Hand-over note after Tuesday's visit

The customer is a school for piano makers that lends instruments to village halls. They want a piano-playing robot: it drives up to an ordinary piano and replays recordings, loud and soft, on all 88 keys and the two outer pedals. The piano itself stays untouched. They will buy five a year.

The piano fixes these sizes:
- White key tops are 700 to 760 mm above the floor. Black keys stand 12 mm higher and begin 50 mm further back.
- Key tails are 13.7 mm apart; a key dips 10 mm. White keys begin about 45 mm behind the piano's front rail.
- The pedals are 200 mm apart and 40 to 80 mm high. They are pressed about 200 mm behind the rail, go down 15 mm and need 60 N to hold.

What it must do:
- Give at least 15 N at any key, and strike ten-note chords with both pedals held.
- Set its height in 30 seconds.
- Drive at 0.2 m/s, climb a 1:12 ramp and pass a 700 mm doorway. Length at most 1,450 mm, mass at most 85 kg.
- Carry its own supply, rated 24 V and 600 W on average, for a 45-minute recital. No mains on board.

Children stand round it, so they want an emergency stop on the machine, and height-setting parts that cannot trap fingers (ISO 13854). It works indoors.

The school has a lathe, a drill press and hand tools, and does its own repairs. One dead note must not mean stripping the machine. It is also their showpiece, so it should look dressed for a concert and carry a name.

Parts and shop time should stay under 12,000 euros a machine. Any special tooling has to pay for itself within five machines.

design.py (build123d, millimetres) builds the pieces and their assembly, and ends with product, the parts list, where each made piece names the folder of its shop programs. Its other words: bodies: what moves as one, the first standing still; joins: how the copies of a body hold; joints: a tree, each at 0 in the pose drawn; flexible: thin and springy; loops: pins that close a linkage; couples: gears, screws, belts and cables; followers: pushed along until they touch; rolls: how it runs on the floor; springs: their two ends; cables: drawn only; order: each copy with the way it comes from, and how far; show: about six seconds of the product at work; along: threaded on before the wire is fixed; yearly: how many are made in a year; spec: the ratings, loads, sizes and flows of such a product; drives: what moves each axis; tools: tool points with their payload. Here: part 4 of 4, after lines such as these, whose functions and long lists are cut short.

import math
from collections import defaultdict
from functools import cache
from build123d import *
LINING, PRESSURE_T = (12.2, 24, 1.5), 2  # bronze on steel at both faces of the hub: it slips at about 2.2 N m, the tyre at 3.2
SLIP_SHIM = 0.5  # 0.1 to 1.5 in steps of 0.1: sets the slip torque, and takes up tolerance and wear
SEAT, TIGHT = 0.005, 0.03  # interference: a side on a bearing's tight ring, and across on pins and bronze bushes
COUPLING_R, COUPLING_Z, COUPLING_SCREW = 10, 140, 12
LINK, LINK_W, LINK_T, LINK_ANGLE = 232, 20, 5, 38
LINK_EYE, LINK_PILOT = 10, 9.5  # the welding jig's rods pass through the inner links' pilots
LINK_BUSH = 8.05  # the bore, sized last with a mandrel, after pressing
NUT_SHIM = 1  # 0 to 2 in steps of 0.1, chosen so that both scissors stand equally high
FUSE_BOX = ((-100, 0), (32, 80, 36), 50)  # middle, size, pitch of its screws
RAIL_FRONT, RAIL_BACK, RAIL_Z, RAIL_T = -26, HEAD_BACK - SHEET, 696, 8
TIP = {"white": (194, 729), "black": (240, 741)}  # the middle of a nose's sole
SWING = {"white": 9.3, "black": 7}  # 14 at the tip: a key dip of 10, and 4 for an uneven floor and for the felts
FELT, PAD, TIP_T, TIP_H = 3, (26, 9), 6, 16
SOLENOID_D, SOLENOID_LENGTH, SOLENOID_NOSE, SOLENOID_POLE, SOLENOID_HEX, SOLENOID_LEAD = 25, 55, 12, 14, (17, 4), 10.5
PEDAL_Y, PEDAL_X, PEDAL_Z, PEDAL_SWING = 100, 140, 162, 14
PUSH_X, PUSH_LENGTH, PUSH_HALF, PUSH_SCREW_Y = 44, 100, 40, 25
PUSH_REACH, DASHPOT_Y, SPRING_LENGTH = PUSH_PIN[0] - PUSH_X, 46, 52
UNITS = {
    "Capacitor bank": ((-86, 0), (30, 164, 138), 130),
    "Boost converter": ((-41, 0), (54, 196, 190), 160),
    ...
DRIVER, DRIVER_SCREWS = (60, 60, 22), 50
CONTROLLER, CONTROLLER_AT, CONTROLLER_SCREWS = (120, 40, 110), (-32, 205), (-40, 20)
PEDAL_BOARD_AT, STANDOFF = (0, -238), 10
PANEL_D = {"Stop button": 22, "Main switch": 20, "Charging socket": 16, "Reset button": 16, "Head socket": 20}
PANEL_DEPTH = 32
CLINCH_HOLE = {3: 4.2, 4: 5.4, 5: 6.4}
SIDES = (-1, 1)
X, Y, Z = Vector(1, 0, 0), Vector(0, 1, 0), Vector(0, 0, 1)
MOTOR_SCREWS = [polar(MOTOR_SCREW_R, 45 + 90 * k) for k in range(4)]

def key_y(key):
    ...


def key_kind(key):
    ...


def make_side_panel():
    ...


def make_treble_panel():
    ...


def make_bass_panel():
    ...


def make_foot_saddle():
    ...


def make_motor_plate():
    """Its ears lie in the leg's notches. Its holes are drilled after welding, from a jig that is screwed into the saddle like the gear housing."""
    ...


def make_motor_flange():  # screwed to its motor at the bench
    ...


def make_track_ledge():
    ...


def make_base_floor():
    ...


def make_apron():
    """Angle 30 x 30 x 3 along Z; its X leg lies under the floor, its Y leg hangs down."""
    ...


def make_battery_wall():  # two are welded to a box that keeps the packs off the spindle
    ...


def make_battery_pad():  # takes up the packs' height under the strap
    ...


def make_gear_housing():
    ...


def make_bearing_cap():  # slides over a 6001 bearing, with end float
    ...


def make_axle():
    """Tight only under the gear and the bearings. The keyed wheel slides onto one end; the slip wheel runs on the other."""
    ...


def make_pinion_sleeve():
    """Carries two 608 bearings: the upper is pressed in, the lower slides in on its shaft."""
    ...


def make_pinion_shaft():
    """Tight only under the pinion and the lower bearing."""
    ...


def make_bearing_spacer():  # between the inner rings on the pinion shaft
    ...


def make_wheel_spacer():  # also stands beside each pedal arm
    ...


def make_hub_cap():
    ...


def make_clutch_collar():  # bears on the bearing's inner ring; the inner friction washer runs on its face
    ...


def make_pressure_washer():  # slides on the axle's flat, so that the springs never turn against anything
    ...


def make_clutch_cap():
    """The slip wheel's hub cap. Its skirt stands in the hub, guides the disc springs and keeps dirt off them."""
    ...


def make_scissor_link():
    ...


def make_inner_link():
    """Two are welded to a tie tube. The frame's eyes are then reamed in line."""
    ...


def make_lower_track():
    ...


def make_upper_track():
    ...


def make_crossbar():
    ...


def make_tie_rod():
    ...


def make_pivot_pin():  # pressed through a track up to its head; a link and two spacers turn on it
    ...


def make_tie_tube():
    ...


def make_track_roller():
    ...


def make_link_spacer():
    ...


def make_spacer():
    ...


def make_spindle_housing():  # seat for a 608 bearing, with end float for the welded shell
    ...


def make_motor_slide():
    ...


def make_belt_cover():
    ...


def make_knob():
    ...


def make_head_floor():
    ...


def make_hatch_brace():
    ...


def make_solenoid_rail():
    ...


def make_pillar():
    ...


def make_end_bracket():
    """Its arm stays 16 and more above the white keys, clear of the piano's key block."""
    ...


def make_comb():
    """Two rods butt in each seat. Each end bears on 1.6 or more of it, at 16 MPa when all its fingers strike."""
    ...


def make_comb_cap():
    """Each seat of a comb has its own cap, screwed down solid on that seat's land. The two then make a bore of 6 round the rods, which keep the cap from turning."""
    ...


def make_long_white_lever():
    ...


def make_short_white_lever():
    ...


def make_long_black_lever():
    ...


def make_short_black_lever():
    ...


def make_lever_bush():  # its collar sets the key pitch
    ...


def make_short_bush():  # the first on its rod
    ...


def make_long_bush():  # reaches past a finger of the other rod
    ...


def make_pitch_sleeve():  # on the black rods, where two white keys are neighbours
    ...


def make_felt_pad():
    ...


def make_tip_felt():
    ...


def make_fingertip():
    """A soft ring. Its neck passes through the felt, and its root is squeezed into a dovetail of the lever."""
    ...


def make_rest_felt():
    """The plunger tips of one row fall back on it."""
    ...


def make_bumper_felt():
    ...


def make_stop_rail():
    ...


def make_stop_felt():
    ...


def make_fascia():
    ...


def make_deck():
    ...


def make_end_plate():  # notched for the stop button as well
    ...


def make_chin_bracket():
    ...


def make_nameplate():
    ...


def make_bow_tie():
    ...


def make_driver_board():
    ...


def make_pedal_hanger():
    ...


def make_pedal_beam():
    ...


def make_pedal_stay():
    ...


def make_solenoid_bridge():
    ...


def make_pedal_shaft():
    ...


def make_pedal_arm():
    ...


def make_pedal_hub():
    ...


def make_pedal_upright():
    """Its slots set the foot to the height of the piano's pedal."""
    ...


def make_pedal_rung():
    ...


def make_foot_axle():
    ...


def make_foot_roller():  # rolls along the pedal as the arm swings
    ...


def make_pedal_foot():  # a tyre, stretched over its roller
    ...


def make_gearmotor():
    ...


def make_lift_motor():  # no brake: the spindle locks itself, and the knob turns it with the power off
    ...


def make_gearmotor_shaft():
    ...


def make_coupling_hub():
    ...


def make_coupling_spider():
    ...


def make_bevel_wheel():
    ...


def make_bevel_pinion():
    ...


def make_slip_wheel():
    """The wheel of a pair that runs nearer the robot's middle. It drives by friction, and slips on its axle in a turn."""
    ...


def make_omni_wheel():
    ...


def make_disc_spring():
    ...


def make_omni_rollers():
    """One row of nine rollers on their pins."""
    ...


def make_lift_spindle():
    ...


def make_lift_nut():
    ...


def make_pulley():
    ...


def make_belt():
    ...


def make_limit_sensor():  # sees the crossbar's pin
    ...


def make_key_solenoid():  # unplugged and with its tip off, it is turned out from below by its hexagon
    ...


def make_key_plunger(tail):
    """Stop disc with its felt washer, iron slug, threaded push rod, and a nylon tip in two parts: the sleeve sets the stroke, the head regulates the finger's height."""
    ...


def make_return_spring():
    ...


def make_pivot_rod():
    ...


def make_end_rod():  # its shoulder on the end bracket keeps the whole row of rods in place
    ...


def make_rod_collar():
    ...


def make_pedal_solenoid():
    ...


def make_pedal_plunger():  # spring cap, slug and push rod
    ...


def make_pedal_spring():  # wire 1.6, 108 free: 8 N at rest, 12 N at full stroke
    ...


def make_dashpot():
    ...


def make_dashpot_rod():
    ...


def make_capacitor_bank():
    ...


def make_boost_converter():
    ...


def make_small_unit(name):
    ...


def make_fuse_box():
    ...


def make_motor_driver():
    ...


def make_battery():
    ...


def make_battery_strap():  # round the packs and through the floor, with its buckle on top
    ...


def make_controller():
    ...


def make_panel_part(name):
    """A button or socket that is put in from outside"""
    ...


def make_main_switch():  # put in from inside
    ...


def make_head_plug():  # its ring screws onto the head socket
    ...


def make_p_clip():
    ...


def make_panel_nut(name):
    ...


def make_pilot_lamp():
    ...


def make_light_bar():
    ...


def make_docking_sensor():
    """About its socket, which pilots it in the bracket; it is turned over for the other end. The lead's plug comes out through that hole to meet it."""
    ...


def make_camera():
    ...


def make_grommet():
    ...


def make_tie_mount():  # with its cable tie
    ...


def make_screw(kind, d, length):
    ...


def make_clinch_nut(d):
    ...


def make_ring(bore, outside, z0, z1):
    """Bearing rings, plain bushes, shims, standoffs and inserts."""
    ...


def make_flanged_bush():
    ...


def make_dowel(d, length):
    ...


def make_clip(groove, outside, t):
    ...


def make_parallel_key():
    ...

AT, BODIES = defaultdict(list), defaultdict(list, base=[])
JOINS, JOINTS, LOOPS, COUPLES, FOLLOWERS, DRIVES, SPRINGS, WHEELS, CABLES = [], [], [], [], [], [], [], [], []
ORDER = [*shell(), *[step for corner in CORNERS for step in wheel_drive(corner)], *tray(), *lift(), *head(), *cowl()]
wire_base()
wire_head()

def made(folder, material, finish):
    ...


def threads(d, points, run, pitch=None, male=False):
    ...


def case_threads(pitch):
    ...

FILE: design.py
def panel_thread(name, length, start=0):
    return threads(PANEL_D[name], [(0, 0, start)], Z * length, 1, male=length < 0)


def plug_thread(male):
    return threads(18, [(0, 0, 3)], Z * 8, 1, male)


def strike(keys, down=True):
    return {f"finger {key}": SWING[key_kind(key)[1]] * down for key in keys}


def recital():
    triads = [[c, c + 4, c + 7] for c in range(4, 88, 12)] + [[88]]
    chord = [16, 23, 28, 52, 55, 59, 62, 64]
    return [{"move": {"lift": 60}, "seconds": 0.8}, {"move": {"roll": 200}, "seconds": 1}, {"move": {"lift": 0}, "seconds": 0.8},
            {"move": {"sustain pedal": PEDAL_SWING}, "seconds": 0.3},
            *[{"move": {**strike(before, False), **strike(keys)}, "seconds": 0.25} for before, keys in zip([[], *triads], triads)],
            {"move": {**strike(triads[-1], False), "sustain pedal": 0, "soft pedal": PEDAL_SWING}, "seconds": 0.4},
            {"move": strike(chord), "seconds": 0.3}, {"move": {**strike(chord, False), "soft pedal": 0}, "seconds": 0.5}]


SHEET_ALLOY, BAR_ALLOY, POLISHED = "aluminium 5052-H32", "aluminium 6061-T6", "polished aluminium"
GEARMOTOR = "DC gear motor 36 mm, 24 V 40 W, 27:1, 2.5 N m at 110 rpm, 5 N m peak, with encoder, brake and hand release"
LIFT_MOTOR = "DC gear motor 36 mm, 24 V 25 W, 19:1, 1.5 N m at 110 rpm, 3 N m peak, with encoder"
COUPLING = "jaw coupling 20 x 36, bores 8"
OMNI_WHEEL = "double omni wheel 100 mm with 18 rollers, its hub keyed, or bronze-bushed and counterbored"
LEAD_SCREW = "lead screw Tr16x4, right and left hand, with machined ends and two bronze nuts"
KEY_SOLENOID = "tubular push solenoid 25 x 55, 48 V pulsed, 25 N over 11.5 or 17 N over 17, with thermal fuse, lead socket, felt stop and adjustable nylon tip"
PEDAL_SOLENOID = ("box-frame push solenoid 80 x 80 x 100, stroke 30, 110 N held at 1.5 A (36 W, 100 % duty), 220 N for 140 ms on 48 V, "
                  "with thermal cut-out, return spring and position sensor")
DASHPOT = "adjustable air dashpot 22 mm, stroke 38"

if __name__ == "__main__":
    assembly = Compound(children=[
        *[at * make_side_panel() for at in AT["Side panel"]],  # Side panel
        *[at * make_treble_panel() for at in AT["Treble panel"]],  # Treble panel
        *[at * make_bass_panel() for at in AT["Bass panel"]],  # Bass panel
        *[at * make_foot_saddle() for at in AT["Foot saddle"]],  # Foot saddle
        *[at * make_motor_plate() for at in AT["Motor plate"]],  # Motor plate
        *[at * make_track_ledge() for at in AT["Track ledge"]],  # Track ledge
        *[at * make_fascia() for at in AT["Fascia"]],  # Fascia
        *[at * make_deck() for at in AT["Deck"]],  # Deck
        *[at * make_end_plate() for at in AT["End plate"]],  # End plate
        *[at * make_base_floor() for at in AT["Base floor"]],  # Base floor
        *[at * make_battery_wall() for at in AT["Battery wall"]],  # Battery wall
        *[at * make_motor_slide() for at in AT["Motor slide"]],  # Motor slide
        *[at * make_motor_flange() for at in AT["Motor flange"]],  # Motor flange
        *[at * make_head_floor() for at in AT["Head floor"]],  # Head floor
        *[at * make_hatch_brace() for at in AT["Hatch brace"]],  # Hatch brace
        *[at * make_chin_bracket() for at in AT["Chin bracket"]],  # Chin bracket
        *[at * make_apron() for at in AT["Apron"]],  # Apron
        *[at * make_bearing_cap() for at in AT["Bearing cap"]],  # Bearing cap
        *[at * make_pinion_sleeve() for at in AT["Pinion sleeve"]],  # Pinion sleeve
        *[at * make_bearing_spacer() for at in AT["Bearing spacer"]],  # Bearing spacer
        *[at * make_wheel_spacer() for at in AT["Wheel spacer"]],  # Wheel spacer
        *[at * make_upper_track() for at in AT["Upper track"]],  # Upper track
        *[at * make_crossbar() for at in AT["Crossbar"]],  # Crossbar
        *[at * make_tie_tube() for at in AT["Tie tube"]],  # Tie tube
        *[at * make_spacer() for at in AT["Spacer"]],  # Spacer
        *[at * make_spindle_housing() for at in AT["Spindle housing"]],  # Spindle housing
        *[at * make_solenoid_rail() for at in AT["Solenoid rail"]],  # Solenoid rail
        *[at * make_pillar() for at in AT["Pillar"]],  # Pillar
        *[at * make_end_bracket() for at in AT["End bracket"]],  # End bracket
        *[at * make_comb() for at in AT["Comb"]],  # Comb
        *[at * make_comb_cap() for at in AT["Comb cap"]],  # Comb cap
        *[at * make_long_white_lever() for at in AT["Long white lever"]],  # Long white lever
        *[at * make_short_white_lever() for at in AT["Short white lever"]],  # Short white lever
        *[at * make_long_black_lever() for at in AT["Long black lever"]],  # Long black lever
        *[at * make_short_black_lever() for at in AT["Short black lever"]],  # Short black lever
        *[at * make_stop_rail() for at in AT["Stop rail"]],  # Stop rail
        *[at * make_pedal_beam() for at in AT["Pedal beam"]],  # Pedal beam
        *[at * make_pedal_stay() for at in AT["Pedal stay"]],  # Pedal stay
        *[at * make_solenoid_bridge() for at in AT["Solenoid bridge"]],  # Solenoid bridge
        *[at * make_pedal_hub() for at in AT["Pedal hub"]],  # Pedal hub
        *[at * make_pedal_rung() for at in AT["Pedal rung"]],  # Pedal rung
        *[at * make_hub_cap() for at in AT["Hub cap"]],  # Hub cap
        *[at * make_knob() for at in AT["Knob"]],  # Knob
        *[at * make_pedal_hanger() for at in AT["Pedal hanger"]],  # Pedal hanger
        *[at * make_pedal_arm() for at in AT["Pedal arm"]],  # Pedal arm
        *[at * make_pedal_upright() for at in AT["Pedal upright"]],  # Pedal upright
        *[at * make_gear_housing() for at in AT["Gear housing"]],  # Gear housing
        *[at * make_lower_track() for at in AT["Lower track"]],  # Lower track
        *[at * make_axle() for at in AT["Axle"]],  # Axle
        *[at * make_pinion_shaft() for at in AT["Pinion shaft"]],  # Pinion shaft
        *[at * make_pedal_shaft() for at in AT["Pedal shaft"]],  # Pedal shaft
        *[at * make_tie_rod() for at in AT["Tie rod"]],  # Tie rod
        *[at * make_foot_axle() for at in AT["Foot axle"]],  # Foot axle
        *[at * make_pivot_pin() for at in AT["Pivot pin"]],  # Pivot pin
        *[at * make_clutch_collar() for at in AT["Clutch collar"]],  # Clutch collar
        *[at * make_clutch_cap() for at in AT["Clutch cap"]],  # Clutch cap
        *[at * make_pressure_washer() for at in AT["Pressure washer"]],  # Pressure washer
        *[at * make_scissor_link() for at in AT["Scissor link"]],  # Scissor link
        *[at * make_inner_link() for at in AT["Inner link"]],  # Inner link
        *[at * make_track_roller() for at in AT["Track roller"]],  # Track roller
        *[at * make_link_spacer() for at in AT["Link spacer"]],  # Link spacer
        *[at * make_lever_bush() for at in AT["Lever bush"]],  # Lever bush
        *[at * make_short_bush() for at in AT["Short bush"]],  # Short bush
        *[at * make_long_bush() for at in AT["Long bush"]],  # Long bush
        *[at * make_pitch_sleeve() for at in AT["Pitch sleeve"]],  # Pitch sleeve
        *[at * make_foot_roller() for at in AT["Foot roller"]],  # Foot roller
        *[at * make_belt_cover() for at in AT["Belt cover"]],  # Belt cover
        *[at * make_bow_tie() for at in AT["Bow tie"]],  # Bow tie
        *[at * make_nameplate() for at in AT["Nameplate"]],  # Nameplate
        *[at * make_felt_pad() for at in AT["Felt pad"]],  # Felt pad
        *[at * make_tip_felt() for at in AT["Tip felt"]],  # Tip felt
        *[at * make_rest_felt() for at in AT["Rest felt"]],  # Rest felt
        *[at * make_stop_felt() for at in AT["Stop felt"]],  # Stop felt
        *[at * make_bumper_felt() for at in AT["Bumper felt"]],  # Bumper felt
        *[at * make_fingertip() for at in AT["Fingertip"]],  # Fingertip
        *[at * make_pedal_foot() for at in AT["Pedal foot"]],  # Pedal foot
        *[at * make_battery_pad() for at in AT["Battery pad"]],  # Battery pad
        *[at * make_driver_board() for at in AT["Driver board"]],  # Driver board
        *[at * make_gearmotor() for at in AT["Gearmotor"]],  # Gearmotor
        *[at * make_gearmotor_shaft() for at in AT["Gearmotor shaft"]],  # Gearmotor shaft
        *[at * make_lift_motor() for at in AT["Lift motor"]],  # Lift motor
        *[at * make_gearmotor_shaft() for at in AT["Lift motor shaft"]],  # Lift motor shaft
        *[at * make_coupling_hub() for at in AT["Coupling hub"]],  # Coupling hub
        *[at * make_coupling_spider() for at in AT["Coupling spider"]],  # Coupling spider
        *[at * make_bevel_wheel() for at in AT["Bevel wheel"]],  # Bevel wheel
        *[at * make_bevel_pinion() for at in AT["Bevel pinion"]],  # Bevel pinion
        *[at * make_omni_wheel() for at in AT["Omni wheel"]],  # Omni wheel
        *[at * make_slip_wheel() for at in AT["Slip wheel"]],  # Slip wheel
        *[at * make_omni_rollers() for at in AT["Omni rollers"]],  # Omni rollers
        *[at * make_disc_spring() for at in AT["Disc spring"]],  # Disc spring
        *[at * make_ring(*LINING[:2], 0, LINING[2]) for at in AT["Friction washer"]],  # Friction washer
        *[at * make_lift_spindle() for at in AT["Lift spindle"]],  # Lift spindle
        *[at * make_lift_nut() for at in AT["Lift nut"]],  # Lift nut
        *[at * make_pulley() for at in AT["Pulley"]],  # Pulley
        *[at * make_belt() for at in AT["Belt"]],  # Belt
        *[at * make_limit_sensor() for at in AT["Limit sensor"]],  # Limit sensor
        *[at * make_key_solenoid() for at in AT["Key solenoid"]],  # Key solenoid
        *[at * make_key_plunger("long") for at in AT["Key plunger"]],  # Key plunger
        *[at * make_key_plunger("short") for at in AT["Back plunger"]],  # Back plunger
        *[at * make_return_spring() for at in AT["Return spring"]],  # Return spring
        *[at * make_pivot_rod() for at in AT["Pivot rod"]],  # Pivot rod
        *[at * make_end_rod() for at in AT["End rod"]],  # End rod
        *[at * make_rod_collar() for at in AT["Rod collar"]],  # Rod collar
        *[at * make_pedal_solenoid() for at in AT["Pedal solenoid"]],  # Pedal solenoid
        *[at * make_pedal_plunger() for at in AT["Pedal plunger"]],  # Pedal plunger
        *[at * make_pedal_spring() for at in AT["Pedal spring"]],  # Pedal spring
        *[at * make_dashpot() for at in AT["Dashpot"]],  # Dashpot
        *[at * make_dashpot_rod() for at in AT["Dashpot rod"]],  # Dashpot rod
        *[at * make_battery() for at in AT["Battery"]],  # Battery
        *[at * make_battery_strap() for at in AT["Battery strap"]],  # Battery strap
        *[at * make_boost_converter() for at in AT["Boost converter"]],  # Boost converter
        *[at * make_capacitor_bank() for at in AT["Capacitor bank"]],  # Capacitor bank
        *[at * make_small_unit("Logic converter") for at in AT["Logic converter"]],  # Logic converter
        *[at * make_small_unit("Contactor") for at in AT["Contactor"]],  # Contactor
        *[at * make_small_unit("Fuse holder") for at in AT["Fuse holder"]],  # Fuse holder
        *[at * make_small_unit("Fuse block") for at in AT["Fuse block"]],  # Fuse block
        *[at * make_small_unit("Coil contactor") for at in AT["Coil contactor"]],  # Coil contactor
        *[at * make_small_unit("Safety relay") for at in AT["Safety relay"]],  # Safety relay
        *[at * make_small_unit("Dump resistor") for at in AT["Dump resistor"]],  # Dump resistor
        *[at * make_fuse_box() for at in AT["Fuse box"]],  # Fuse box
        *[at * make_motor_driver() for at in AT["Motor driver"]],  # Motor driver
        *[at * make_controller() for at in AT["Controller"]],  # Controller
        *[at * make_pilot_lamp() for at in AT["Pilot lamp"]],  # Pilot lamp
        *[at * make_light_bar() for at in AT["Light bar"]],  # Light bar
        *[at * make_docking_sensor() for at in AT["Docking sensor"]],  # Docking sensor
        *[at * make_camera() for at in AT["Camera"]],  # Camera
        *[at * make_tie_mount() for at in AT["Tie mount"]],  # Tie mount
        *[at * make_p_clip() for at in AT["P-clip"]],  # P-clip
        *[at * make_grommet() for at in AT["Grommet"]],  # Grommet
        *[at * make_ring(12.6, 22, 0, 7) for at in AT["Bearing 608 outer"]],  # Bearing 608 outer
        *[at * make_ring(8, 12.5, 0, 7) for at in AT["Bearing 608 inner"]],  # Bearing 608 inner
        *[at * make_ring(17.2, 28, 0, 8) for at in AT["Bearing 6001 outer"]],  # Bearing 6001 outer
        *[at * make_ring(12, 17.1, 0, 8) for at in AT["Bearing 6001 inner"]],  # Bearing 6001 inner
        *[at * make_ring(LINK_BUSH, LINK_EYE + TIGHT, 0, LINK_T) for at in AT["Link bush"]],  # Link bush
        *[at * make_flanged_bush() for at in AT["Flanged bush"]],  # Flanged bush
        *[at * make_ring(8.1, 14, 0, 0.5) for at in AT["Shim"]],  # Shim
        *[at * make_ring(5.1, 10, 0, NUT_SHIM) for at in AT["Nut shim"]],  # Nut shim
        *[at * make_ring(12.1, 18, 0, SLIP_SHIM) for at in AT["Clutch shim"]],  # Clutch shim
        *[at * make_ring(3, CLINCH_HOLE[3], 0, STANDOFF) for at in AT["Standoff"]],  # Standoff
        *[at * make_ring(4, 5, -6, 0) for at in AT["Insert"]],  # Insert
        *[at * make_clinch_nut(4) for at in AT["Clinch nut M4"]],  # Clinch nut M4
        *[at * make_clinch_nut(5) for at in AT["Clinch nut M5"]],  # Clinch nut M5
        *[at * make_clip(6, 12, 0.7) for at in AT["Clip 6"]],  # Clip 6
        *[at * make_clip(7, 14, 0.9) for at in AT["Clip 7"]],  # Clip 7
        *[at * make_dowel(3, 16) for at in AT["Dowel 3x16"]],  # Dowel 3x16
        *[at * make_dowel(8, 40) for at in AT["Dowel 8x40"]],  # Dowel 8x40
        *[at * make_dowel(8, 90) for at in AT["Dowel 8x90"]],  # Dowel 8x90
        *[at * make_parallel_key() for at in AT["Parallel key"]],  # Parallel key
        *[at * make_panel_part("Stop button") for at in AT["Stop button"]],  # Stop button
        *[at * make_panel_nut("Stop button") for at in AT["Stop button nut"]],  # Stop button nut
        *[at * make_main_switch() for at in AT["Main switch"]],  # Main switch
        *[at * make_panel_nut("Main switch") for at in AT["Main switch nut"]],  # Main switch nut
        *[at * make_panel_part("Charging socket") for at in AT["Charging socket"]],  # Charging socket
        *[at * make_panel_nut("Charging socket") for at in AT["Charging socket nut"]],  # Charging socket nut
        *[at * make_panel_part("Reset button") for at in AT["Reset button"]],  # Reset button
        *[at * make_panel_nut("Reset button") for at in AT["Reset button nut"]],  # Reset button nut
        *[at * make_panel_part("Head socket") for at in AT["Head socket"]],  # Head socket
        *[at * make_panel_nut("Head socket") for at in AT["Head socket nut"]],  # Head socket nut
        *[at * make_head_plug() for at in AT["Head plug"]],  # Head plug
        *[at * make_screw("Button", 3, 8) for at in AT["Button screw M3x8"]],  # Button screw M3x8
        *[at * make_screw("Button", 3, 16) for at in AT["Button screw M3x16"]],  # Button screw M3x16
        *[at * make_screw("Button", 4, 8) for at in AT["Button screw M4x8"]],  # Button screw M4x8
        *[at * make_screw("Button", 4, 10) for at in AT["Button screw M4x10"]],  # Button screw M4x10
        *[at * make_screw("Button", 4, 12) for at in AT["Button screw M4x12"]],  # Button screw M4x12
        *[at * make_screw("Button", 4, 16) for at in AT["Button screw M4x16"]],  # Button screw M4x16
        *[at * make_screw("Button", 4, 20) for at in AT["Button screw M4x20"]],  # Button screw M4x20
        *[at * make_screw("Button", 4, 40) for at in AT["Button screw M4x40"]],  # Button screw M4x40
        *[at * make_screw("Button", 5, 10) for at in AT["Button screw M5x10"]],  # Button screw M5x10
        *[at * make_screw("Button", 5, 12) for at in AT["Button screw M5x12"]],  # Button screw M5x12
        *[at * make_screw("Button", 5, 16) for at in AT["Button screw M5x16"]],  # Button screw M5x16
        *[at * make_screw("Button", 5, 20) for at in AT["Button screw M5x20"]],  # Button screw M5x20
        *[at * make_screw("Button", 5, 25) for at in AT["Button screw M5x25"]],  # Button screw M5x25
        *[at * make_screw("Button", 6, 16) for at in AT["Button screw M6x16"]],  # Button screw M6x16
        *[at * make_screw("Countersunk", 3, 8) for at in AT["Countersunk screw M3x8"]],  # Countersunk screw M3x8
        *[at * make_screw("Countersunk", 4, 16) for at in AT["Countersunk screw M4x16"]],  # Countersunk screw M4x16
        *[at * make_screw("Set", 4, 6) for at in AT["Set screw M4x6"]],  # Set screw M4x6
        *[at * make_screw("Set", 4, 8) for at in AT["Set screw M4x8"]],  # Set screw M4x8
    ])

product = {
    "name": "Piano-playing robot",
    "yearly": 5,
    "pieces": {
        "Side panel": made("side_panel", SHEET_ALLOY, POLISHED),
        "Treble panel": made("treble_panel", SHEET_ALLOY, POLISHED),
        "Bass panel": made("bass_panel", SHEET_ALLOY, POLISHED),
        "Foot saddle": made("foot_saddle", SHEET_ALLOY, POLISHED),
        "Motor plate": made("motor_plate", SHEET_ALLOY, POLISHED),
        "Track ledge": made("track_ledge", SHEET_ALLOY, POLISHED),
        "Fascia": made("fascia", SHEET_ALLOY, POLISHED),
        "Deck": made("deck", SHEET_ALLOY, POLISHED),
        "End plate": made("end_plate", SHEET_ALLOY, POLISHED),
        "Base floor": made("base_floor", SHEET_ALLOY, "aluminium"),
        "Battery wall": made("battery_wall", SHEET_ALLOY, "aluminium"),
        "Motor slide": made("motor_slide", SHEET_ALLOY, "aluminium"),
        "Motor flange": made("motor_flange", SHEET_ALLOY, "aluminium"),
        "Head floor": made("head_floor", SHEET_ALLOY, "aluminium"),
        "Hatch brace": made("hatch_brace", SHEET_ALLOY, "aluminium"),
        "Chin bracket": made("chin_bracket", SHEET_ALLOY, "aluminium"),
        "Apron": made("apron", "aluminium 6063-T6", POLISHED),
        "Bearing cap": made("bearing_cap", BAR_ALLOY, "aluminium"),
        "Pinion sleeve": made("pinion_sleeve", BAR_ALLOY, "aluminium"),
        "Bearing spacer": made("bearing_spacer", BAR_ALLOY, "aluminium"),
        "Wheel spacer": made("wheel_spacer", BAR_ALLOY, "aluminium"),
        "Upper track": made("upper_track", BAR_ALLOY, "aluminium"),
        "Crossbar": made("crossbar", BAR_ALLOY, "aluminium"),
        "Tie tube": made("tie_tube", "mild steel S235", "zinc steel"),
        "Spacer": made("spacer", BAR_ALLOY, "aluminium"),
        "Spindle housing": made("spindle_housing", BAR_ALLOY, "aluminium"),
        "Solenoid rail": made("solenoid_rail", BAR_ALLOY, "aluminium"),
        "Pillar": made("pillar", BAR_ALLOY, "aluminium"),
        "End bracket": made("end_bracket", BAR_ALLOY, "aluminium"),
        "Comb": made("comb", BAR_ALLOY, "aluminium"),
        "Comb cap": made("comb_cap", BAR_ALLOY, "aluminium"),

        "Long white lever": made("long_white_lever", BAR_ALLOY, "aluminium"),
        "Short white lever": made("short_white_lever", BAR_ALLOY, "aluminium"),
        "Long black lever": made("long_black_lever", BAR_ALLOY, "aluminium"),
        "Short black lever": made("short_black_lever", BAR_ALLOY, "aluminium"),
        "Stop rail": made("stop_rail", BAR_ALLOY, "aluminium"),
        "Pedal beam": made("pedal_beam", BAR_ALLOY, "aluminium"),
        "Pedal stay": made("pedal_stay", BAR_ALLOY, "aluminium"),
        "Solenoid bridge": made("solenoid_bridge", BAR_ALLOY, "aluminium"),
        "Pedal hub": made("pedal_hub", BAR_ALLOY, "aluminium"),
        "Pedal rung": made("pedal_rung", BAR_ALLOY, "aluminium"),
        "Hub cap": made("hub_cap", BAR_ALLOY, POLISHED),
        "Knob": made("knob", BAR_ALLOY, POLISHED),
        "Pedal hanger": made("pedal_hanger", BAR_ALLOY, POLISHED),
        "Pedal arm": made("pedal_arm", BAR_ALLOY, POLISHED),
        "Pedal upright": made("pedal_upright", BAR_ALLOY, POLISHED),
        "Gear housing": made("gear_housing", BAR_ALLOY, "black anodised aluminium"),
        "Lower track": made("lower_track", BAR_ALLOY, "black anodised aluminium"),
        "Axle": made("axle", "steel C45", "blackened steel"),
        "Pinion shaft": made("pinion_shaft", "steel C45", "blackened steel"),
        "Pedal shaft": made("pedal_shaft", "steel C45", "blackened steel"),
        "Tie rod": made("tie_rod", "stainless steel 303", "stainless steel"),
        "Foot axle": made("foot_axle", "stainless steel 303", "stainless steel"),
        "Pivot pin": made("pivot_pin", "stainless steel 303", "stainless steel"),
        "Clutch collar": made("clutch_collar", "stainless steel 303", "stainless steel"),
        "Clutch cap": made("clutch_cap", "stainless steel 303", "stainless steel"),
        "Pressure washer": made("pressure_washer", "stainless steel 304", "stainless steel"),
        "Scissor link": made("scissor_link", "mild steel S235", "zinc steel"),
        "Inner link": made("inner_link", "mild steel S235", "zinc steel"),
        "Track roller": made("track_roller", "acetal (POM)", "white plastic"),
        "Link spacer": made("link_spacer", "acetal (POM)", "white plastic"),
        "Lever bush": made("lever_bush", "acetal (POM)", "white plastic"),
        "Short bush": made("short_bush", "acetal (POM)", "white plastic"),
        "Long bush": made("long_bush", "acetal (POM)", "white plastic"),
        "Pitch sleeve": made("pitch_sleeve", "acetal (POM)", "white plastic"),
        "Foot roller": made("foot_roller", "acetal (POM)", "white plastic"),
        "Belt cover": made("belt_cover", "PA12", "black plastic"),
        "Bow tie": made("bow_tie", "ABS", "chrome"),
        "Nameplate": made("nameplate", "acrylic", "#d8140f plastic"),
        "Felt pad": made("felt_pad", "felt", "#d81e1e felt"),
        "Tip felt": made("tip_felt", "felt", "#d81e1e felt"),
        "Rest felt": made("rest_felt", "felt", "#d81e1e felt"),
        "Stop felt": made("stop_felt", "felt", "#d81e1e felt"),
        "Bumper felt": made("bumper_felt", "felt", "#202020 felt"),
        "Fingertip": made("fingertip", "rubber EPDM", "#efe9df rubber"),
        "Pedal foot": made("pedal_foot", "rubber EPDM", "black rubber"),
        "Battery pad": made("battery_pad", "foam", "black rubber"),
        "Driver board": made("driver_board", "FR4", "#1437c8 plastic"),
        "Gearmotor": {"bought": GEARMOTOR, "grams": 620, "finish": "steel", "threads": threads(3, [(x, y, 0) for x, y in MOTOR_SCREWS], Z * -8)},
        "Gearmotor shaft": {"bought": GEARMOTOR, "grams": 20, "finish": "steel"},
        "Lift motor": {"bought": LIFT_MOTOR, "grams": 450, "finish": "steel", "threads": threads(3, [(x, y, 0) for x, y in MOTOR_SCREWS], Z * -8)},
        "Lift motor shaft": {"bought": LIFT_MOTOR, "grams": 20, "finish": "steel"},
        "Coupling hub": {"bought": COUPLING, "grams": 18, "finish": "black anodised aluminium", "threads": threads(4, [(-COUPLING_R, 0, COUPLING_SCREW)], X * 6.5)},
        "Coupling spider": {"bought": COUPLING, "grams": 4, "finish": "#f0601a plastic"},
        "Bevel wheel": {"bought": "bevel gear m1.5 z30, hardened, bore 12 with keyway", "material": "steel C45", "grams": 65, "finish": "steel"},
        "Bevel pinion": {"bought": "bevel gear m1.5 z15, hardened, bore 8", "material": "steel C45", "grams": 25, "finish": "steel"},
        "Omni wheel": {"bought": OMNI_WHEEL, "grams": 250, "finish": "aluminium"},
        "Slip wheel": {"bought": OMNI_WHEEL, "grams": 260, "finish": "aluminium"},
        "Omni rollers": {"bought": OMNI_WHEEL, "grams": 70, "finish": "#3a3632 rubber"},
        "Disc spring": {"bought": "disc spring DIN 2093 C 25, 25 x 12.2 x 0.7", "material": "spring steel", "flexible": True, "grams": 2, "finish": "steel"},
        "Friction washer": {"bought": "sintered bronze friction washer 12 x 24 x 1.5, dry", "material": "sintered bronze", "grams": 3.5, "finish": "bronze"},
        "Lift spindle": {"bought": LEAD_SCREW, "grams": 860, "finish": "steel"},
        "Lift nut": {"bought": LEAD_SCREW, "grams": 85, "finish": "bronze"},
        "Pulley": {"bought": "timing pulley HTD 20-5M-09, bore 8", "grams": 28, "finish": "aluminium", "threads": threads(4, [(-10, 0, 10)], X * 6.5)},
        "Belt": {"bought": "timing belt HTD 250-5M-09", "material": "rubber", "grams": 9, "finish": "black rubber"},
        "Limit sensor": {"bought": "inductive limit sensor 24 V, flat, range 4 mm", "grams": 10, "finish": "black plastic"},
        "Key solenoid": {"bought": KEY_SOLENOID, "grams": 150, "finish": "zinc steel", "threads": threads(SOLENOID_NOSE, [(0, 0, 0)], Z * RAIL_T, 1, male=True)},
        "Key plunger": {"bought": KEY_SOLENOID, "grams": 37, "finish": "#f6f1e4 plastic"},
        "Back plunger": {"bought": KEY_SOLENOID, "grams": 37, "finish": "#f6f1e4 plastic"},
        "Return spring": {"bought": "compression spring 0.4 x 4 x 24, 18 coils, 0.3 N/mm", "material": "spring steel", "grams": 0.2, "finish": "steel"},
        "Pivot rod": {"bought": "hardened and ground stainless shaft 6 f7 x 164.3, length to 0.05", "grams": 36, "finish": "stainless steel"},
        "End rod": {"bought": "hardened and ground stainless shaft 6 f7 x 139.7, length to 0.05, one end stepped to 5", "grams": 30, "finish": "stainless steel"},
        "Rod collar": {"bought": "shaft collar DIN 705 A6", "grams": 5, "finish": "zinc steel", "threads": threads(4, [(6, 0, 0)], X * -3.5)},
        "Pedal solenoid": {"bought": PEDAL_SOLENOID, "grams": 3300, "finish": "zinc steel", "threads": threads(5, [(0, s * PUSH_SCREW_Y, -PUSH_HALF) for s in SIDES], Z * 10)},
        "Pedal plunger": {"bought": PEDAL_SOLENOID, "grams": 630, "finish": "steel", "threads": threads(4, [(PUSH_REACH + 9, 0, 0)], X * -5.5)},
        "Pedal spring": {"bought": PEDAL_SOLENOID, "grams": 19, "finish": "steel"},
        "Dashpot": {"bought": DASHPOT, "grams": 40, "finish": "black plastic", "threads": threads(5, [(0, 0, -PUSH_HALF)], Z * 10)},
        "Dashpot rod": {"bought": DASHPOT, "grams": 20, "finish": "steel", "threads": threads(4, [(PUSH_REACH + 9, 0, 0)], X * -5.5)},
        "Battery": {"bought": "LiFePO4 battery 25.6 V 8 Ah, 180 x 88 x 60, with 25 A protection board, thermistor and plug lead", "grams": 1850, "finish": "black plastic"},
        "Battery strap": {"bought": "webbing strap 25 x 1000 with cam buckle", "material": "fabric", "grams": 60, "finish": "black plastic"},
        "Boost converter": {"bought": "DC converter 24 V to 48 V 30 A, 95 %, with soft start, current limit and fan", "grams": 1900, "finish": "aluminium", "threads": case_threads(UNITS["Boost converter"][2])},
        "Capacitor bank": {"bought": "buffer capacitor module 63 V 0.1 F, enclosed, with bleeder", "grams": 800, "finish": "aluminium", "threads": case_threads(UNITS["Capacitor bank"][2])},
        "Logic converter": {"bought": "DC converter 24 V to 5 V 5 A", "grams": 90, "finish": "aluminium", "threads": case_threads(UNITS["Logic converter"][2])},
        "Contactor": {"bought": "DC contactor 24 V 100 A with mirror contact", "grams": 220, "finish": "black plastic", "threads": case_threads(UNITS["Contactor"][2])},
        "Coil contactor": {"bought": "DC contactor 48 V 60 A, coil 24 V, with two make contacts, two break contacts and mirror contact", "grams": 260, "finish": "black plastic",
                           "threads": case_threads(UNITS["Coil contactor"][2])},
        "Safety relay": {"bought": "emergency stop safety relay 24 V with monitored reset, 2 s restart delay, two safety contacts 6 A and signal contact", "grams": 150, "finish": "yellow plastic",
                         "threads": case_threads(UNITS["Safety relay"][2])},
        "Dump resistor": {"bought": "twin wirewound discharge resistor in aluminium case, 2 x 4.7 ohm, 250 J a pulse", "grams": 35, "finish": "aluminium", "threads": case_threads(UNITS["Dump resistor"][2])},
        "Fuse holder": {"bought": "battery junction with three sockets and fuses 32 V 70 A and 7.5 A", "grams": 90, "finish": "black plastic", "threads": case_threads(UNITS["Fuse holder"][2])},
        "Fuse block": {"bought": "covered terminal block 100 A with blade fuses 58 V: 30 A, 3 x 15 A, 10 A, 3 A, 2 A", "grams": 240, "finish": "black plastic", "threads": case_threads(UNITS["Fuse block"][2])},
        "Fuse box": {"bought": "six-way fuse box with minus bar and blade fuses 58 V 15 A", "grams": 110, "finish": "black plastic", "threads": case_threads(FUSE_BOX[2])},
        "Motor driver": {"bought": "two-channel motor driver 24 V 2 x 7 A with current limit, encoder inputs, powered 24 V limit inputs and brake outputs", "grams": 90, "finish": "black anodised aluminium", "threads": case_threads(DRIVER_SCREWS)},
        "Controller": {"bought": "player computer 5 V 10 W with radio, MIDI and audio sockets", "grams": 450, "finish": "black plastic",
                       "threads": threads(4, [(x - CONTROLLER_AT[0], 0, 0) for x in CONTROLLER_SCREWS], Z * -8)},
        "Pilot lamp": {"bought": "LED pilot lamp M8 x 1, blue, 48 V", "grams": 3, "finish": "#1428e6 plastic", "threads": threads(8, [(0, 0, 0)], Z * -16, 1, male=True)},
        "Light bar": {"bought": "self-adhesive LED light bar, blue, 48 V 2 W", "grams": 30, "finish": "#4664ff plastic"},
        "Docking sensor": {"bought": "distance sensor with contact switch, 5 V", "grams": 15, "finish": "black plastic"},
        "Camera": {"bought": "camera module 5 V with bus and sensor ports", "grams": 20, "finish": "black plastic", "threads": threads(3, [(s * 14, 0, 0) for s in SIDES], Z * -7)},
        "Tie mount": {"bought": "self-adhesive cable tie mount 24 x 24 with tie", "material": "PA6", "grams": 2, "finish": "black plastic"},
        "P-clip": {"bought": "P-clip 11 x 12, M4", "material": "PA6", "grams": 2, "finish": "black plastic"},
        "Grommet": {"bought": "grommet 22 x 26 x 3", "material": "rubber", "grams": 3, "finish": "black rubber"},
        "Bearing 608 outer": {"bought": "BEARING 608"},
        "Bearing 608 inner": {"bought": "BEARING 608"},
        "Bearing 6001 outer": {"bought": "BEARING 6001"},
        "Bearing 6001 inner": {"bought": "BEARING 6001"},
        "Link bush": {"bought": "sintered bronze bush 8 x 10 x 5", "grams": 1, "finish": "bronze"},
        "Flanged bush": {"bought": "flanged bronze bush 12 x 14 x 12", "grams": 5, "finish": "bronze"},
        "Shim": {"bought": "shim washer DIN 988 8 x 14 x 0.5", "grams": 0.4, "finish": "steel"},
        "Nut shim": {"bought": "pack of shim washers DIN 988 5 x 10 x 1", "grams": 0.5, "finish": "steel"},
        "Clutch shim": {"bought": "pack of shim washers DIN 988 12 x 18 x 0.5", "grams": 0.6, "finish": "steel"},
        "Standoff": {"bought": "STANDOFF M3x10"},
        "Insert": {"bought": "INSERT M4x6"},
        "Clinch nut M4": {"bought": "CLINCH M4"},
        "Clinch nut M5": {"bought": "CLINCH M5"},
        "Clip 6": {"bought": "DIN6799 6"},
        "Clip 7": {"bought": "DIN6799 7"},
        "Dowel 3x16": {"bought": "ISO2338 3x16"},
        "Dowel 8x40": {"bought": "ISO2338 8x40"},
        "Dowel 8x90": {"bought": "ISO2338 8x90"},
        "Parallel key": {"bought": "parallel key DIN 6885 A 4 x 4 x 12", "grams": 1.4, "finish": "steel"},
        "Stop button": {"bought": "latching emergency stop button 22 mm, 24 V 6 A", "grams": 45, "finish": "red plastic", "threads": panel_thread("Stop button", -PANEL_DEPTH)},
        "Stop button nut": {"bought": "panel nut M22 x 1", "grams": 6, "finish": "zinc steel", "threads": panel_thread("Stop button", 5)},
        "Main switch": {"bought": "rotary battery switch 32 V 100 A", "grams": 110, "finish": "black plastic", "threads": panel_thread("Main switch", -10, 7)},
        "Main switch nut": {"bought": "panel nut M20 x 1", "grams": 6, "finish": "zinc steel", "threads": panel_thread("Main switch", 5)},
        "Charging socket": {"bought": "charging socket 16 mm, 30 V 7 A", "grams": 15, "finish": "chrome", "threads": panel_thread("Charging socket", -PANEL_DEPTH)},
        "Charging socket nut": {"bought": "panel nut M16 x 1", "grams": 6, "finish": "zinc steel", "threads": panel_thread("Charging socket", 5)},
        "Reset button": {"bought": "push button 16 mm, 24 V 2 A", "grams": 15, "finish": "blue plastic", "threads": panel_thread("Reset button", -PANEL_DEPTH)},
        "Reset button nut": {"bought": "panel nut M16 x 1", "grams": 6, "finish": "zinc steel", "threads": panel_thread("Reset button", 5)},
        "Head socket": {"bought": "keyed panel socket 20 mm, 60 V, 2 x 35 A and 6 signal pins", "grams": 30, "finish": "chrome", "threads": panel_thread("Head socket", -PANEL_DEPTH) + plug_thread(True)},
        "Head socket nut": {"bought": "panel nut M20 x 1", "grams": 6, "finish": "zinc steel", "threads": panel_thread("Head socket", 5)},
        "Head plug": {"bought": "keyed angle plug with cord grip, 60 V, 2 x 35 A and 6 signal pins", "grams": 45, "finish": "black plastic", "threads": plug_thread(False)},
        "Button screw M3x8": {"bought": "ISO7380 M3x8", "finish": "stainless steel"},
        "Button screw M3x16": {"bought": "ISO7380 M3x16", "finish": "stainless steel"},
        "Button screw M4x8": {"bought": "ISO7380 M4x8", "finish": "stainless steel"},
        "Button screw M4x10": {"bought": "ISO7380 M4x10", "finish": "stainless steel"},
        "Button screw M4x12": {"bought": "ISO7380 M4x12", "finish": "stainless steel"},
        "Button screw M4x16": {"bought": "ISO7380 M4x16", "finish": "stainless steel"},
        "Button screw M4x20": {"bought": "ISO7380 M4x20", "finish": "stainless steel"},
        "Button screw M4x40": {"bought": "ISO7380 M4x40", "finish": "stainless steel"},
        "Button screw M5x10": {"bought": "ISO7380 M5x10", "finish": "stainless steel"},
        "Button screw M5x12": {"bought": "ISO7380 M5x12", "finish": "stainless steel"},
        "Button screw M5x16": {"bought": "ISO7380 M5x16", "finish": "stainless steel"},
        "Button screw M5x20": {"bought": "ISO7380 M5x20", "finish": "stainless steel"},
        "Button screw M5x25": {"bought": "ISO7380 M5x25", "finish": "stainless steel"},
        "Button screw M6x16": {"bought": "ISO7380 M6x16", "finish": "stainless steel"},
        "Countersunk screw M3x8": {"bought": "ISO10642 M3x8", "finish": "stainless steel"},
        "Countersunk screw M4x16": {"bought": "ISO10642 M4x16", "finish": "stainless steel"},
        "Set screw M4x6": {"bought": "ISO4026 M4x6"},
        "Set screw M4x8": {"bought": "ISO4026 M4x8"},
    },
    "bodies": BODIES,
    "joins": JOINS,
    "joints": JOINTS,
    "loops": LOOPS,
    "couples": COUPLES,
    "followers": FOLLOWERS,
    "springs": SPRINGS,
    "drives": DRIVES,
    "tools": [{"on": "Fingertip-40", "at": (TIP["white"][0], key_y(40), TIP["white"][1] - FELT - TIP_H), "payload_kg": 0}],  # middle C; it carries nothing
    "rolls": {"along": [1, 0, 0], "wheels": WHEELS},  # it also drives sideways and turns on the spot
    # 24 V, 70 A: three packs of 25 A in parallel (24 Ah; 7 mm, 2 x 2.5 mm2 each), then main fuse, main switch, contactor and fuse block in a row
    #   (7 mm, single cores of 10 mm2). The loudest chord draws 63 A for 30 ms, with the wheels at rest. The charging socket has its own 7.5 A fuse (5 mm).
    # Stop circuit, 24 V, fused at 2 A ahead of the contactor (yellow): the safety relay reads the head's two buttons, in series, through the trailing cable, feeds the coils
    #   of both contactors and reads their mirror contacts. The contactor cuts the motors and the boost converter. The coil contactor, behind the capacitor bank,
    #   cuts both poles of all seven boards, and its break contacts put 4.7 ohm across each side (5 mm, 4 x 1 mm2, 10 A at first): the boards' own 6.6 mF are under
    #   12 V 0.1 s after the button is hit, the bank under 5 V in 1.1 s. The relay's signal contact tells the controller, which ends the piece (grey).
    #   Unlatching the button starts nothing: only the reset button on the bass panel does, and the converter's soft start then charges bank and boards together.
    #   The wheels' brakes fall in, and each has a hand release; the lift has none, so the knob still winds it.
    # 5 V, 5 A: logic converter, fused at 3 A ahead of the contactor (4 mm, 2 x 0.75 mm2), for the controller, camera, docking sensors and pedal sensors.
    # 48 V, 30 A, and 0.1 F for the strikes: boost converter, capacitor bank, coil contactor and a 30 A fuse (9 mm, 2 x 4 mm2), then the trailing cable (11 mm, 2 x 4 mm2
    #   and three screened pairs) to the head's plug and fuse box. Each key board has its own 15 A fuse and feed there, the pedal board one of 10 A
    #   in the base (6 mm, 2 x 1.5 mm2). That is 20 keys at full force with both pedals held: 20 x 1.33 + 2 x 1.5 = 29.6 A.
    # Motor drivers: each has its own 15 A fuse and feed (6 mm, 2 x 1.5 mm2). Wheel motors, 7 A peak, with brakes and encoders: one driver for the treble pair,
    #   one for the bass pair (5 mm, black). The third runs the lift motor, limits its current to what the head's weight needs at each height,
    #   and gives the two limit sensors their 24 V (3 mm, grey).
    # Key solenoids, 1.3 A pulsed, each with a thermal fuse: one channel each of the six boards in the head (1.6 mm, white); light bars on their last channels (blue).
    # Pedal solenoids, 3 A pulsed and 1.5 A held (5 mm, black), and pilot lamps (blue): four channels of the board in the base.
    # Drivers and boards reach the controller by RS-485, the head's through the camera's case (grey). The fan is inside the boost converter.
    "cables": CABLES,
    "order": ORDER,
    "show": recital(),
    "spec": {"grams": 68000, "volts": 24, "watts": 600},
}
